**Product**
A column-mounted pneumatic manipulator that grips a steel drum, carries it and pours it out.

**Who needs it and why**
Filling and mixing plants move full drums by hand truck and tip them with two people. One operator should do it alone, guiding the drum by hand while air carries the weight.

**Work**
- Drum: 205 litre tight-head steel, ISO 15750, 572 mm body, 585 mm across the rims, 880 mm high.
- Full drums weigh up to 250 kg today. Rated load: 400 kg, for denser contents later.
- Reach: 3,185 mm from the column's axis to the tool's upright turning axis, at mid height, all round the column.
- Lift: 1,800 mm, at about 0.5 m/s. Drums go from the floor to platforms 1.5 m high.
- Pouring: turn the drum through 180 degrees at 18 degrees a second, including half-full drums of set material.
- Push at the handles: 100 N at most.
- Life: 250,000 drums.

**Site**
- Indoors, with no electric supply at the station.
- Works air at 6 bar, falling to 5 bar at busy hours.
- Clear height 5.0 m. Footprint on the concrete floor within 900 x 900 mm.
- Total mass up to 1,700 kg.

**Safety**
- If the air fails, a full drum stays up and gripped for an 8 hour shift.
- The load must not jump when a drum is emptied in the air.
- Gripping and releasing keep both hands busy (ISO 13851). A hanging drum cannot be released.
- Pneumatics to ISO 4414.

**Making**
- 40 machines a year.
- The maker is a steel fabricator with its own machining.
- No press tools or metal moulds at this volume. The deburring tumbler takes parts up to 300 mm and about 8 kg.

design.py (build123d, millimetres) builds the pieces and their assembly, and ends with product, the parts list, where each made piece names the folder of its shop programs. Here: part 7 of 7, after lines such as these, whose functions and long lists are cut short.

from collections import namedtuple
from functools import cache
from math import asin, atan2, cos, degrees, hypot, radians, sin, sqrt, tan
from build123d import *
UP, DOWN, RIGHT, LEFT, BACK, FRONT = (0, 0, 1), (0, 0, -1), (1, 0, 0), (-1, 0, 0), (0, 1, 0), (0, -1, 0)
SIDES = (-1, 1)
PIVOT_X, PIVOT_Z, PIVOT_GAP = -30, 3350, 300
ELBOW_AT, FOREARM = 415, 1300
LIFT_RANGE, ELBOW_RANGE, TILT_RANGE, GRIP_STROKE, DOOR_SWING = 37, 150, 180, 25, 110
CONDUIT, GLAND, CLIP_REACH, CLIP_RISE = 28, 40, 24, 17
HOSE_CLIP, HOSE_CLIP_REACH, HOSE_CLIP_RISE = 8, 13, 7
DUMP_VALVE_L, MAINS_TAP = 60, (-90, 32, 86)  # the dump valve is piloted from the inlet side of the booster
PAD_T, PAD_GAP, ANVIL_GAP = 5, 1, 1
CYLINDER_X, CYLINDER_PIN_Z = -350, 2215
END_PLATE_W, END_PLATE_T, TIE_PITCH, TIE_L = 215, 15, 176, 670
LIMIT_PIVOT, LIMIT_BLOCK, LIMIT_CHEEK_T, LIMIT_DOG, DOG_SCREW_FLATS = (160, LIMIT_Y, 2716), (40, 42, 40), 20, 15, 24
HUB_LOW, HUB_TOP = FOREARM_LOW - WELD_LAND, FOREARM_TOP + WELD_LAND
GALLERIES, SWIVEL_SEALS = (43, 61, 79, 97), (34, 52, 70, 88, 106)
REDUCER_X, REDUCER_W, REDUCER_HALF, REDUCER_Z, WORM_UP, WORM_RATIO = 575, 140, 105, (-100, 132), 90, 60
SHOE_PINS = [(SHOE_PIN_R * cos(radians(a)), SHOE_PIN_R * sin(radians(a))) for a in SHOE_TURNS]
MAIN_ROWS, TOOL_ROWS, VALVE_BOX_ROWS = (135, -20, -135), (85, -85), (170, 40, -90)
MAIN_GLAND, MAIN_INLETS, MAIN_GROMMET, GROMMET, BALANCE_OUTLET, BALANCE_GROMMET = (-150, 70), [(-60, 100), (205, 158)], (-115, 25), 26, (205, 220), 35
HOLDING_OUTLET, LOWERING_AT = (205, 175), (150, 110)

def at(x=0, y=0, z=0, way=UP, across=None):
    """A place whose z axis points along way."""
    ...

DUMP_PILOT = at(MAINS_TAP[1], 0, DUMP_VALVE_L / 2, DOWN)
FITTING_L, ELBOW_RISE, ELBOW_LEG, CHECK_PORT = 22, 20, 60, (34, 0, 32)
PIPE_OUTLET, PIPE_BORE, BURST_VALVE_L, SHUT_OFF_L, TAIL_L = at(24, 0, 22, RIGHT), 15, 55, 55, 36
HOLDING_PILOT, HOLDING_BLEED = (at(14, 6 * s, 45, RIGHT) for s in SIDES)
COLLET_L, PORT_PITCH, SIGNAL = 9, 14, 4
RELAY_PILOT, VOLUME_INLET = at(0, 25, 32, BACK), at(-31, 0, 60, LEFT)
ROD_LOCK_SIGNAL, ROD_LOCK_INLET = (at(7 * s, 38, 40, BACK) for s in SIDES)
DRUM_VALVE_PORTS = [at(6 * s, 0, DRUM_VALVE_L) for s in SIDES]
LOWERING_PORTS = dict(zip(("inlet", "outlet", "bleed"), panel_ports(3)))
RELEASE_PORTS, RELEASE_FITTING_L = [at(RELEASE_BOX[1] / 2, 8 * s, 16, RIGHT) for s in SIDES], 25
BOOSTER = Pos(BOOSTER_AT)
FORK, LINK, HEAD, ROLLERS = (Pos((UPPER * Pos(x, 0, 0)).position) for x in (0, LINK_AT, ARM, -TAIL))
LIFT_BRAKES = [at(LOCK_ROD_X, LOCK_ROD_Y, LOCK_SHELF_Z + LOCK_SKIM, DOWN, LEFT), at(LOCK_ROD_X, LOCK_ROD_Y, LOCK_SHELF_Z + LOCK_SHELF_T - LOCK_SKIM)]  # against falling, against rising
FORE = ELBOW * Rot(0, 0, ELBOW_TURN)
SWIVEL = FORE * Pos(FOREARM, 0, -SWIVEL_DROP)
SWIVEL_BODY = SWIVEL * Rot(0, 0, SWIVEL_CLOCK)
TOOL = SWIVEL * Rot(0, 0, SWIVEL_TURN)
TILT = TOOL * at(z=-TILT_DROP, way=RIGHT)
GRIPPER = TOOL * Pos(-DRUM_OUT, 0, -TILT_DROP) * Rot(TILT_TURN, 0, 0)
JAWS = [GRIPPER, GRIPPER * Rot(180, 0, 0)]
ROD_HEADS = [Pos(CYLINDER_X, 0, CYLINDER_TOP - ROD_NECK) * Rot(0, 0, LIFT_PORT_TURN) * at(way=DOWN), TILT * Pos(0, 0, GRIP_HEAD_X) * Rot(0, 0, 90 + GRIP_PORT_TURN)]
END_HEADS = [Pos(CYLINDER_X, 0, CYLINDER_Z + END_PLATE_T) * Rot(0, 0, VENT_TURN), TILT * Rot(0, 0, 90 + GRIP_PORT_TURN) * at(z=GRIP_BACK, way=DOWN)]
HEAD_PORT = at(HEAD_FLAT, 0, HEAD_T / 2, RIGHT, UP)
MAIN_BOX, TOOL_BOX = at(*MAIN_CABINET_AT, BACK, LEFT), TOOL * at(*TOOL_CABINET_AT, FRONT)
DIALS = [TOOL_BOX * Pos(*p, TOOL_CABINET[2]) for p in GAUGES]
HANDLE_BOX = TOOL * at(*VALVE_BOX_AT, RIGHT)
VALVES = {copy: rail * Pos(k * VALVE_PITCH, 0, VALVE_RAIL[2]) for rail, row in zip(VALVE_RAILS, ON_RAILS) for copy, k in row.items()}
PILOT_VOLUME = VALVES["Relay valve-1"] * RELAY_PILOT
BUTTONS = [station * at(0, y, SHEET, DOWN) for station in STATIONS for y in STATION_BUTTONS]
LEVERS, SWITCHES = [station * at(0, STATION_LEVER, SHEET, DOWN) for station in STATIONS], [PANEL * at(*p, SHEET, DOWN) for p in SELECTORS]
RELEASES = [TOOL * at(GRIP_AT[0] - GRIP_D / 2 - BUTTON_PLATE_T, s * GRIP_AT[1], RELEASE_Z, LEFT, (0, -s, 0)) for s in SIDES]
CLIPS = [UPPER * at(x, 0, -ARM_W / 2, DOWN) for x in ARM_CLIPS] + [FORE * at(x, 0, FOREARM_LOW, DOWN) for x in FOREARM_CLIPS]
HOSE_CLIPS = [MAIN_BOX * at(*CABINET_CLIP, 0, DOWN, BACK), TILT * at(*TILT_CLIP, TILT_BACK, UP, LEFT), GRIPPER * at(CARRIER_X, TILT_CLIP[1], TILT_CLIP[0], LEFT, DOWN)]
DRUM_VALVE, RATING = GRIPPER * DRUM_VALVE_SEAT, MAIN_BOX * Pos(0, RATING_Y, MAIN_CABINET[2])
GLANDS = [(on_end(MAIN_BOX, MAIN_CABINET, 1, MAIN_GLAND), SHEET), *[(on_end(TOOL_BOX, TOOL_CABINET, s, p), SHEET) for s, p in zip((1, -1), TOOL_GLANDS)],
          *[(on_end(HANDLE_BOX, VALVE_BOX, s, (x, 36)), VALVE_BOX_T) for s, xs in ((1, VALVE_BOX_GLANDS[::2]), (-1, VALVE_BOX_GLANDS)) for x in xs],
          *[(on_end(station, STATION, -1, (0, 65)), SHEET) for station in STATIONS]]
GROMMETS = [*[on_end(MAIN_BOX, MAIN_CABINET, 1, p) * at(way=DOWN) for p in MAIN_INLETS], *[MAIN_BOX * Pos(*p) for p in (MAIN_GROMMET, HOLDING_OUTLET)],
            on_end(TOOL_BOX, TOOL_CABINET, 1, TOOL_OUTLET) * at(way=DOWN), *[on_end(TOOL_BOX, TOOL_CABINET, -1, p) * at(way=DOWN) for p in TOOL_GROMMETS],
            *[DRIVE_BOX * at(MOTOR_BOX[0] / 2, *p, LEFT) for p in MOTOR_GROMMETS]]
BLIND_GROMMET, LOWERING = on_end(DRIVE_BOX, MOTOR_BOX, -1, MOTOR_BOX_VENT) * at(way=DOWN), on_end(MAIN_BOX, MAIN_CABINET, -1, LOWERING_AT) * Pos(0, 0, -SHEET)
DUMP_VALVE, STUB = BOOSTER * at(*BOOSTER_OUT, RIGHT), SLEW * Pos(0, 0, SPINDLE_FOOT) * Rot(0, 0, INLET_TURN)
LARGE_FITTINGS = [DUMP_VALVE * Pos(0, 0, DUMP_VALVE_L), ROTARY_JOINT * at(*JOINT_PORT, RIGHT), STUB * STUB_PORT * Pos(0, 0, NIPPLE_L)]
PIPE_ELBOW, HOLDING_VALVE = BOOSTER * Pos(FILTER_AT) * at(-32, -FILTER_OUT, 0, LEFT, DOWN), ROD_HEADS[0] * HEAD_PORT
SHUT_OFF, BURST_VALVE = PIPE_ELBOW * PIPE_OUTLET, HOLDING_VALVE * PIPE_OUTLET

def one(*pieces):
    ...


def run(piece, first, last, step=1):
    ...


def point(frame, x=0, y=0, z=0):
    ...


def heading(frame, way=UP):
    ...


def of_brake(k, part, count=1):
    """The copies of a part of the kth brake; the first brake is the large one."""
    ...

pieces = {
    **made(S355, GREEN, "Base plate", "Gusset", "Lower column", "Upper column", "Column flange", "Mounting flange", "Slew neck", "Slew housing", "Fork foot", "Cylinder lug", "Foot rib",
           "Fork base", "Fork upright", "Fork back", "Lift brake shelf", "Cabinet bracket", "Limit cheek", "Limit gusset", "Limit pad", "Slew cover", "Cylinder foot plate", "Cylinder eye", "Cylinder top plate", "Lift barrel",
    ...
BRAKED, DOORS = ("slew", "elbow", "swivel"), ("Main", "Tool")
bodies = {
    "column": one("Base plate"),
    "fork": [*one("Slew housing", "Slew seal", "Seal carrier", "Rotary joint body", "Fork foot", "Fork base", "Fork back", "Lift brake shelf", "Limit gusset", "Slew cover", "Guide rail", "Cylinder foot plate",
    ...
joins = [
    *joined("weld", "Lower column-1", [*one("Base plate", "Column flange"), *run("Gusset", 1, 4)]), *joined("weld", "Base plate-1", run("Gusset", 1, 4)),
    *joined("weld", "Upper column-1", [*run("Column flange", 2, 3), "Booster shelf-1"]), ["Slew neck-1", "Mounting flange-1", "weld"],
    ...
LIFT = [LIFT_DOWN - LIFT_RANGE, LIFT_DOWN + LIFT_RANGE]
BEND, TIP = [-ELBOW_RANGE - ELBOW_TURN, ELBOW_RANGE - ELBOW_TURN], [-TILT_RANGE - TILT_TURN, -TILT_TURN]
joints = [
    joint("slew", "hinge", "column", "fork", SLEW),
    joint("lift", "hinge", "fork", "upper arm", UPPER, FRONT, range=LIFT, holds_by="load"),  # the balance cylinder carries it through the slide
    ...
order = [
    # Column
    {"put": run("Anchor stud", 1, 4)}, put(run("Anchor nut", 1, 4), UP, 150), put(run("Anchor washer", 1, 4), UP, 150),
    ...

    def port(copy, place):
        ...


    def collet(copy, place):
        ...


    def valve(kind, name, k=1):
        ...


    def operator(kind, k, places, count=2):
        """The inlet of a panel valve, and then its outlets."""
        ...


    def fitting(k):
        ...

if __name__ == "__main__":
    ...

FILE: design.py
    def supply(k):
        return port(f"Supply fitting-{k}", LARGE_FITTINGS[k - 1] * Pos(0, 0, FITTING_L))

    def hold(place, **by):
        return {**by, "at": point(place), "along": heading(place)}

    def gland(k):
        return hold(GLANDS[k - 1][0] * Pos(0, 0, 15), by=f"Conduit gland-{k}")

    def clip(k):
        return hold(CLIPS[k - 1] * at(z=CLIP_RISE, way=RIGHT), by=f"Conduit clip-{k}")

    def hose_clip(k):
        return hold(HOSE_CLIPS[k - 1] * at(z=HOSE_CLIP_RISE, way=RIGHT), by=f"Hose clip-{k}")

    def lift_brake(k, place):
        return collet(f"Lift brake-{k}", LIFT_BRAKES[k - 1] * place)

    def lowering(name):
        return collet("Lowering valve-1", LOWERING * LOWERING_PORTS[name])

    def rod_ties(x, z):
        """A tie on each of the balance cylinder's inner tie rods."""
        return {name: hold(at(x, s * TIE_PITCH / 2, z - s * TIE_RISE * TIE_PITCH / 2, (0, -1, TIE_RISE)), tie=f"Lift tie rod-{k}") for name, s, k in (("far", 1, 4), ("near", -1, 3))}

    def led(frame, *spots):
        return [point(frame, *spot) for spot in spots]

    def conduit(*via):
        return {"via": list(via), "cover": "conduit 23"}

    def hose(name, diameter, start, end, *via, holds=None, kind="black PU hose", after="Clip nut-1"):
        return {"name": name, "after": after, "ends": {"a": start, "b": end}, "holds": holds or {}, "runs": [["a", *via, "b"]], "cables": [{"kind": kind, "d": diameter, "from": "a", "to": "b"}]}

    def loom(name, diameters, starts, finishes, holds, *trunk):
        """Starts and finishes are (port, hold, free length, points from the hold on); the nth start feeds the nth finish."""
        tails = {f"{side}{n}": tail for side, some_tails in (("a", starts), ("b", finishes)) for n, tail in enumerate(some_tails, 1)}
        return {"name": name, "after": "Clip nut-1", "ends": {end: tail[0] for end, tail in tails.items()}, "holds": holds, "runs": [*trunk, *[[*tail[1:], end] for end, tail in tails.items()]],
                "cables": [{"kind": "black PU hose", "d": diameter, "from": f"a{n}", "to": f"b{n}"} for n, diameter in enumerate(diameters, 1)]}

    def signal(name, start, end, *via):
        return hose(name, SIGNAL, start, end, *via)

    def tails(name, lengths, *ports):
        return [(end, name, length) for end, length in zip(ports, lengths, strict=True)]

    def box_tails(lengths, *ports):
        """From a gland in the handle box's floor; those for the upper rows are led in front of the lowest row."""
        spots = [Plane(HANDLE_BOX).to_local_coords(Vector(end["at"]) + Vector(end["out"]) * 28) for end in ports]
        return [(*tail, *(led(HANDLE_BOX, (p.X, VALVE_BOX_ROWS[2] + 30, 80), (p.X, p.Y - 45, p.Z)) if p.Y > 0 else ())) for tail, p in zip(tails("box", lengths, *ports), spots)]

    def station_loom(k, lengths):
        """Feed and outlet of each button from the top down, of the tilt lever, and of the release box."""
        s, side = SIDES[k - 1], "ab"[k - 1]
        return loom(f"Station loom {k}", [SIGNAL] * 11,
                    box_tails(lengths, valve("Distributor", f"grip{k}"), valve("Two-hand control", side), *[valve(kind, f"{name}{k}") for name in ("lock", "free") for kind in ("Distributor", "Lock valve")],
                          valve("Lock valve", f"lever{k}"), valve("Shuttle valve", side, 2), valve("Shuttle valve", side, 3), valve("Lock valve", f"release{k}"), valve("Two-hand control", side, 2)),
                    tails("station", (270, 270, 155, 135, 165, 75, 210, 205, 190), *[end for n in (2, 1, 0) for end in operator("Button", 3 * k - n, BUTTONS)], *operator("Lever", k, LEVERS, 3))
                    + [(port(f"Release button-{k}", RELEASES[k - 1] * place * Pos(0, 0, RELEASE_FITTING_L)), "branch", 160) for place in RELEASE_PORTS],
                    {"box": gland(7 + s), "branch": hold(TOOL * at(798, 265 * s, -1345, (0, s, 0))), "station": gland(8 + k)},
                    conduit("box", 455, *led(TOOL, (795, 145 * s, -1230), (797, 190 * s, -1320)), "branch"), conduit("branch", 205, point(TOOL, 800, 340 * s, -1305), "station"))

    TIE_X, TIE_Z, TIE_RISE = CYLINDER_X + TIE_PITCH / 2 + 16.5, 2660, 0.25
    PARKING, SWIVEL_LOCK = (operator("Selector", k, SWITCHES) for k in (1, 2))
    harnesses = [
        # The supply hose hangs to the floor, where the works' own hose goes on.
        hose("Supply hose", 16, port("Supply hose tail-1", SHUT_OFF * Pos(0, 0, SHUT_OFF_L + TAIL_L)), {"by": "open", "at": [560, 330, 10], "out": [-0.9, -0.3, 0.3]}, 2175, [-186, -312, 1738],
             [-153, -300, 1564], [-80, -260, 1320], [12, -200, 1082], [115, -100, 829], [190, 10, 582], [265, 130, 330], [370, 245, 125], kind="blue PU hose"),
        signal("Dump valve pilot", collet("Pressure booster-1", BOOSTER * at(*MAINS_TAP, RIGHT)), collet("Dump valve-1", DUMP_VALVE * DUMP_PILOT), 158),
        hose("Booster hose", 12, supply(1), supply(3), 370, [200, -205, 1945], [235, -140, 1880], [180, -100, 1838]),
        hose("Cabinet feed", 12, supply(2), valve("Inlet manifold", "inlet"), 760, [115, 25, 2815], [140, 120, 2810], [110, 240, 2785], [62, 297, 2710], point(GROMMETS[0]), point(MAIN_BOX, -48, 140, 80)),
        hose("Balance hose", 19, valve("Relay valve", "outlet"), port("Balance hose tail-1", BURST_VALVE * Pos(0, 0, BURST_VALVE_L + TAIL_L)), 540,
             *led(MAIN_BOX, (128, 15, 135), (160, 100, 150), (195, 195, 120), (*BALANCE_OUTLET, 50), (*BALANCE_OUTLET, 0)), "far", 186, [TIE_X + 11, 0, TIE_Z], "near", 310, [-290, -160, 2685], [-375, -150, 2705],
             holds=rod_ties(TIE_X, TIE_Z)),
        loom("Holding loom", [SIGNAL] * 2, [(valve("Start timer", "holding"), "fork", 140), (valve("Bleed valve", "inlet"), "fork", 375, *led(MAIN_BOX, (170, -130, 130), (50, -160, 130)))],
             tails("valve", (70, 70), *[collet("Holding valve-1", HOLDING_VALVE * place) for place in (HOLDING_PILOT, HOLDING_BLEED)]),
             {"fork": hold(MAIN_BOX * at(200, -40, 80, BACK)), **rod_ties(TIE_X - 6, TIE_Z - 24), "valve": hold(HOLDING_VALVE * at(90, 0, 45, LEFT))},
             ["fork", 390, *led(MAIN_BOX, (205, 130, 55), (*HOLDING_OUTLET, 0)), "far", 190, [TIE_X + 6, 0, TIE_Z - 24], "near", 335, [-290, -165, 2660], [-390, -172, 2690], [-413, -138, 2770], "valve"]),
        hose("Slew brake hose", 8, valve("Brake valve", "slew"), fitting(1), 265, point(GROMMETS[2]), [100, 160, 2395], [75, 185, 2335], "clip", 510, [85, 170, 2225], [135, 60, 2205], [145, -60, 2215], [130, -160, 2218],
             holds={"clip": hose_clip(1)}),
        signal("Lift brake hose", valve("Shuttle valve", "outlet"), lift_brake(1, ROD_LOCK_INLET), 715,
               *led(MAIN_BOX, (140, 160, 100), (185, 205, 155)), point(GROMMETS[1], 0, 3), [-203, 345, 2760], [-188, 255, 3000]),
        signal("Bleed valve pilot", valve("Bleed valve", "pilot"), lift_brake(1, ROD_LOCK_SIGNAL), 990,
               *led(MAIN_BOX, (-5, -95, 95), (65, 40, 130), (165, 180, 155)), point(GROMMETS[1], -4.5), [-195, 350, 2765], [-175, 260, 3000]),
        signal("Lift brake link", valve("Bleed valve", "link"), lift_brake(2, ROD_LOCK_INLET), 1085,
               *led(MAIN_BOX, (10, -95, 95), (80, 40, 130), (178, 180, 155)), point(GROMMETS[1], 4.5), [-213, 350, 2765], [-203, 260, 3100]),
        signal("Sensor feed", valve("Load sensor", "inlet"), lift_brake(2, ROD_LOCK_SIGNAL), 865,
               *led(MAIN_BOX, (75, 165, 115), (165, 205, 165)), point(GROMMETS[1], 0, -3.5), [-205, 355, 2770], [-190, 260, 3100]),
        hose("Relay feed", 12, valve("Inlet manifold", "relay"), valve("Relay valve", "inlet"), 165),
        hose("Reservoir feed", 6, valve("Inlet manifold", "reservoir"), valve("Reservoir", "inlet"), 115),
        hose("Brake feed", 6, valve("Reservoir", "outlet"), valve("Brake valve", "inlet"), 90),
        signal("Monitor feed", valve("Inlet manifold", "monitor"), valve("Pilot monitor", "inlet"), 165),
        signal("Volume feed", valve("Pilot monitor", "relay"), collet("Pilot volume-1", PILOT_VOLUME * VOLUME_INLET), 245),
        signal("Start timer feed", valve("Pilot monitor", "outlet"), valve("Start timer", "inlet"), 100),
        signal("Free timer pilot", valve("Start timer", "free"), valve("Free timer", "pilot"), 370),
        signal("Brake valve pilot", valve("Free timer", "outlet"), valve("Brake valve", "pilot"), 110),
        signal("Lift brake feed", valve("Brake valve", "free"), valve("Shuttle valve", "a"), 320, *led(MAIN_BOX, (-70, 215, 45), (90, 205, 70))),
        signal("Sensor pilot", valve("Bleed valve", "sensor"), valve("Load sensor", "pilot"), 315, *led(MAIN_BOX, (20, -90, 85), (50, 70, 90))),
        signal("Lowering feed", valve("Reservoir", "lowering"), lowering("inlet"), 355),
        signal("Lowering signal", lowering("outlet"), valve("Shuttle valve", "b"), 375, *led(MAIN_BOX, (175, -80, 100), (175, 70, 75))),
        signal("Bleed hose", valve("Bleed valve", "outlet"), lowering("bleed"), 230),
        # Supply, balance, free, unloaded, and the elbow's brake.
        loom("Arm loom", (8, SIGNAL, SIGNAL, SIGNAL, 8),
             [(valve("Inlet manifold", "tool"), "gland", 385, *led(MAIN_BOX, (-135, 170, 100), (-70, 60, 135))),
              (valve("Pilot monitor", "pilot"), "gland", 525, *led(MAIN_BOX, (-130, 170, 112), (-40, 40, 150), (35, -85, 115))),
              *tails("gland", (210, 290, 110), valve("Free timer", "inlet"), valve("Load sensor", "outlet"), valve("Brake valve", "elbow"))],
             [*[(fitting(k), "drop", 335 - z, point(SWIVEL_BODY, 0, 145 - z / 3, z + 55)) for k, z in enumerate(GALLERIES, 4)], (fitting(2), "elbow", 330, *led(FORE, (-40, 60, -450), (-125, 110, -385)))],
             {"gland": gland(1), **{f"clip {k}": clip(k) for k in range(1, 5)}, "elbow": hold(FORE * at(z=HUB_LOW - 5, way=DOWN)), "drop": hold(SWIVEL_BODY * at(-25, 85, 280, DOWN))},
             conduit("gland", 1055, [130, 265, 2790], [10, 250, 2880], [-50, 235, 3000], [0, 210, 3110], [110, 150, 3160], [250, 40, 3180], "clip 1", 712, "clip 2", 1410,
                     *led(HEAD, (-100, 0, -75), (60, 0, -105), (170, 0, -45), (213, 0, 70), (310, 0, 135), (402, 0, 85), (ELBOW_AT, 0, 0), (ELBOW_AT, 0, -200)), "elbow"),
             conduit("elbow", 362, *led(FORE, (70, 0, -460), (190, 0, -416)), "clip 3", 752, "clip 4", 330, *led(SWIVEL, (-150, 5, 472), (-96, 16, 390)), "drop")),
        # From the swivel through the tool cabinet to the handle box. The three signals of the swivel pass the cabinet unbroken.
        loom("Tool loom", [8] + [SIGNAL] * 10,
             [(fitting(8), "post", 175, point(TOOL, 20, 98, -60)), (fitting(9), "post", 182, point(TOOL, -68, 68, -65)), (fitting(10), "post", 242, *led(TOOL, (-75, 45, -80), (-80, -35, -35))),
              (fitting(11), "post", 347, *led(TOOL, (-55, 60, -105), (-80, -10, -75), (-55, -75, -55), (5, -90, -35))),
              (valve("Manifold", "handle"), "cabinet", 480, *led(TOOL_BOX, (135, -160, 90), (30, -40, 115), (-75, 45, 105))),
              *[(valve(kind, name), "cabinet", length, point(VALVES[f"{kind}-1"], 14 * s + 25, -30, 85 + 6 * s)) for kind, name, s, length in
                (("Threshold valve", "outlet", 1, 355), ("Grip valve", "grip", -1, 265), ("Grip valve", "release", 1, 250), ("Tilt valve", "tip", -1, 195), ("Tilt valve", "back", 1, 205))],
              (fitting(3), "cabinet", 1055, *led(TOOL_BOX, (170, -120, 45), (170, 100, 30), (100, 165, 25), (-20, 175, 25)), point(GROMMETS[4]), *led(TOOL, (205, -85, -320), (110, -100, -170)))],
             [(valve("Manifold", "inlet"), "gland", 150),
              *box_tails((380, 510, 520, 215, 445, 355, 530, 235, 275, 530), valve("Load valve", "outlet"), PARKING[1], valve("Release timer", "inlet"), valve("Distributor", "inlet"),
                     valve("Balance dial regulator", "inlet"), valve("Two-hand control", "outlet"), valve("Release timer", "outlet"), valve("Shuttle valve", "outlet", 2),
                     valve("Shuttle valve", "outlet", 3), SWIVEL_LOCK[1])],
             {"post": hold(TOOL * at(-10, 85, -150, DOWN)), "gland": gland(2), "cabinet": gland(3), "box": gland(7)},
             conduit("post", 900, *led(TOOL, (50, 90, -255), (230, 85, -265), (341, 0, -241), (313, -100, -224), (243, -160, -232), (170, -187, -295)), "gland"),
             ["gland", 775, *led(TOOL_BOX, (-165, 100, 80), (-160, -100, 75), (-60, -140, 100), (90, -140, 85)), "cabinet"],
             conduit("cabinet", 545, *led(TOOL, (510, -125, -1005), (630, -80, -1030), (735, -28, -1065)), "box")),
        hose("Grip regulator feed", 8, valve("Manifold", "grip"), valve("Pressure regulator", "inlet"), 130),
        hose("Tilt regulator feed", 8, valve("Manifold", "tilt"), valve("Pressure regulator", "inlet", 2), 285, point(TOOL_BOX, -5, -12, 18)),
        *[hose(f"{name} valve feed", 8, valve("Pressure regulator", "outlet", k), valve(f"{name} valve", "inlet"), 110) for k, name in enumerate(("Grip", "Tilt"), 1)],
        # To the drum valve and back, with a loop for the tilt.
        loom("Drum loom", [SIGNAL] * 2, tails("cabinet", (305, 100), valve("Manifold", "drum"), valve("Threshold valve", "inlet")),
             tails("carrier", (170, 170), *[collet("Drum valve-1", DRUM_VALVE * place) for place in DRUM_VALVE_PORTS]),
             {"cabinet": hold(GROMMETS[9] * Pos(0, 0, 25)), "flange": hose_clip(2), "carrier": hose_clip(3)},
             ["cabinet", 530, point(GROMMETS[9]), *led(TOOL, (235, -118, -950), (205, -60, -1018), (185, 30, -1028), (158, 110, -1090), (153, 135, -1150)), "flange",
              500, *led(TILT, (260, 20, 160), (335, 100, 135), (260, 150, 85)), "carrier"]),
        signal("Threshold pilot", valve("Grip valve", "closed"), valve("Threshold valve", "pilot"), 105),
        *[signal(f"Gauge hose {k}", valve(kind, "gauge"), port(f"Panel gauge-{k}", DIALS[k - 1] * at(z=-34, way=DOWN)), length, *led(TOOL_BOX, *spots))
          for k, kind, length, spots in ((1, "Manifold", 320, [(-160, 60, 100), (-150, 20, 130), (-95, 50, 105)]),
                                         (2, "Pressure regulator", 590, [(-50, 165, 70), (-150, 150, 140), (-60, 165, 150), (40, 135, 110)]))],
        signal("Check valve pilot", valve("Grip valve", "check"), port("Piloted check valve-1", ROD_HEADS[1] * HEAD_PORT * at(12, 0, 47, RIGHT)), 437,
               point(GROMMETS[5], 5), *led(TOOL, (310, -170, -950), (245, -92, -1035))),
        hose("Grip closing hose", 8, valve("Grip valve", "close"), port("Piloted check valve-1", ROD_HEADS[1] * HEAD_PORT * at(*CHECK_PORT, RIGHT)), 440,
             point(GROMMETS[5]), *led(TOOL, (320, -170, -950), (260, -85, -1050))),
        hose("Grip opening hose", 12, valve("Grip valve", "open"), port("Hose elbow-1", END_HEADS[1] * HEAD_PORT * at(ELBOW_LEG, 0, ELBOW_RISE, RIGHT)), 515,
             point(GROMMETS[6]), *led(TOOL, (350, -185, -970), (285, -150, -1060), (278, -80, -1078))),
        *[hose(f"Tilt hose {k}", 8, valve("Tilt valve", "ab"[k - 1]), fitting(11 + k), length, point(GROMMETS[6 + k]), *led(TOOL, (385 + 20 * s, -210, -1000), (470 + 10 * s, -195, -1120), (485 + 10 * s, -230, -1250)),
               *led(GROMMETS[9 + k], (0, 0, -55), (0, 0, 1))) for k, s, length in ((1, -1, 1005), (2, 1, 995))],
        loom("Cross loom", [SIGNAL] * 2, tails("left", (405, 440), valve("Lock valve", "signal"), valve("Distributor", "regulator")),
             tails("right", (205, 135), PARKING[0], valve("Precision regulator", "inlet")), {"left": gland(4), "right": gland(5)},
             conduit("left", 545, *led(HANDLE_BOX, (-100, 425, 36), (0, 467, 36), (100, 425, 36)), "right")),
        signal("Lock valve feed", valve("Distributor", "valve"), valve("Lock valve", "inlet"), 105),
        signal("Swivel reservoir feed", valve("Distributor", "selector"), valve("Swivel reservoir", "inlet"), 145),
        signal("Selector feed", valve("Swivel reservoir", "outlet"), SWIVEL_LOCK[0], 200),
        signal("Timer pilot", valve("Two-hand control", "outlet", 2), valve("Release timer", "pilot"), 150),
        signal("Empty signal", valve("Precision regulator", "outlet"), valve("Load valve", "empty"), 145),
        signal("Dial signal", valve("Balance dial regulator", "outlet"), valve("Load valve", "full"), 135),
        signal("Load pilot", valve("Balance dial regulator", "gripped"), valve("Load valve", "load"), 155),
        signal("Unload pilot", valve("Release timer", "unload"), valve("Load valve", "unload"), 295, *led(HANDLE_BOX, (-70, 115, 85), (30, 85, 85), (75, 35, 78))),
        station_loom(1, (245, 430, 250, 240, 235, 225, 210, 375, 410, 190, 370)),
        station_loom(2, (295, 375, 305, 405, 290, 395, 390, 230, 210, 380, 490)),
    ]
    product = {
        "name": "Pneumatic drum handling manipulator arm",
        "yearly": 40,
        "pieces": pieces, "bodies": bodies, "joins": joins, "joints": joints, "order": order, "harnesses": harnesses,
        "loops": [
            {"between": ["head", "lower arm"], "at": point(HEAD, z=-PIVOT_GAP), "axis": BACK},
            {"between": ["arm links", "lower arm"], "at": point(LINK, z=-PIVOT_GAP), "axis": BACK},
            {"between": ["slide", "roller 1"], "at": point(ROLLERS), "axis": BACK, "type": "slot", "along": RIGHT},
            {"between": ["limit block", "fork"], "at": LIMIT_PIVOT, "axis": BACK},
            *[{"between": [f"grip link {k + 1}", f"jaw {k // 2 + 1}"], "at": point(JAWS[k // 2], *SHOE_PINS[1]), "axis": heading(GRIPPER)} for k in range(4)]],
        "couples": [{"follows": "tilt motor", "drive": "tilt", "ratio": WORM_RATIO, "between": one("Reducer worm", "Reducer wheel"), "unit": True}],
        "stops": [
            {"joint": "lift", "at": LIFT[0], "between": ["Limit nut-3", "Limit block-1"]},
            {"joint": "lift", "at": LIFT[1], "between": ["Limit nut-4", "Limit block-1"]},
            *[{"joint": "elbow", "at": end, "between": ["Forearm-1", f"Elbow buffer-{k}"]} for k, end in enumerate(BEND, 1)],
            *[{"joint": "tilt", "at": end, "between": ["Tilt lug-1", f"Tilt stop-{k}"]} for k, end in enumerate(TIP, 1)],
            {"joint": "grip", "at": GRIP_STROKE, "between": ["Piston-2", "Grip head-1"]},
            *[{"joint": f"{axis} brake", "at": PAD_GAP, "between": [of_brake(k, "lining", 2)[0], f"{axis.title()} disc-1"]} for k, axis in enumerate(BRAKED, 1)],
            *[{"joint": f"{name} door", "at": DOOR_SWING, "between": [f"Hinge door leaf-{k}", f"Hinge frame leaf-{k}"]} for name, k in (("main", 1), ("tool", 3))]],
        # Lift and grip: 9 bar on 295 cm2; a full drum floats at 7.8 bar. Brakes: 9 bar on 50 and 31 cm2, less the return spring.
        # Tilt: 16 N m x 60 at half efficiency; against a stop the motor would give twice that, but the reducer's limiter slips at 480 N m, with 100 MPa on the key.
        "drives": [
            {"joint": "balance stroke", "by": one("Lift barrel", "Lift rod"), "rated": 26500, "peak": 26500, "speed": 125, "brake": True},
            {"joint": "tilt", "by": one("Air motor", "Air motor rotor"), "rated": 400, "peak": 480, "speed": 18, "brake": True},
            {"joint": "grip", "by": one("Grip barrel", "Grip rod"), "rated": 26500, "peak": 26500, "speed": 12},
            *[{"joint": f"{axis} brake", "by": of_brake(k, "cylinder") + of_brake(k, "rod"), "rated": force, "peak": force, "speed": 10} for k, (axis, force) in enumerate(zip(BRAKED, (4400, 2700, 2700)), 1)]],
        "tools": [{"on": "Drum-1", "at": point(GRIPPER), "payload_kg": 250}],
        "stands": False,
        "mounted": run("Anchor stud", 1, 4),  # they go on 200 into the floor, in resin
        "show": [
            {"move": {"tilt": 60, "lift": -10}, "seconds": 1.5},
            {"move": {"grip": GRIP_STROKE}, "seconds": 0.5},
            {"move": {"grip": 0}, "seconds": 0.5},
            {"move": {"lift": 35, "slew": -25, "elbow": 70, "swivel": -60}, "seconds": 2},
            {"move": {"tilt": -70}, "seconds": 1.5},
            {"move": {"tilt": 0, "lift": 0, "slew": 0, "elbow": 0, "swivel": 0}, "seconds": 2}],
        "spec": {"grams": 1300000, "loads": [*[{"in": barrel, "bar": 9} for barrel in one("Lift barrel", "Grip barrel")], {"on": "Centre shoe-1", "newtons": 2450, "way": DOWN, "at": point(GRIPPER)}],
                 "flows": [{"of": "air", "bar": 9, "in": point(LARGE_FITTINGS[2], z=FITTING_L - 3), "out": point(LARGE_FITTINGS[1], z=FITTING_L - 3), "bore": 6}]},
    }
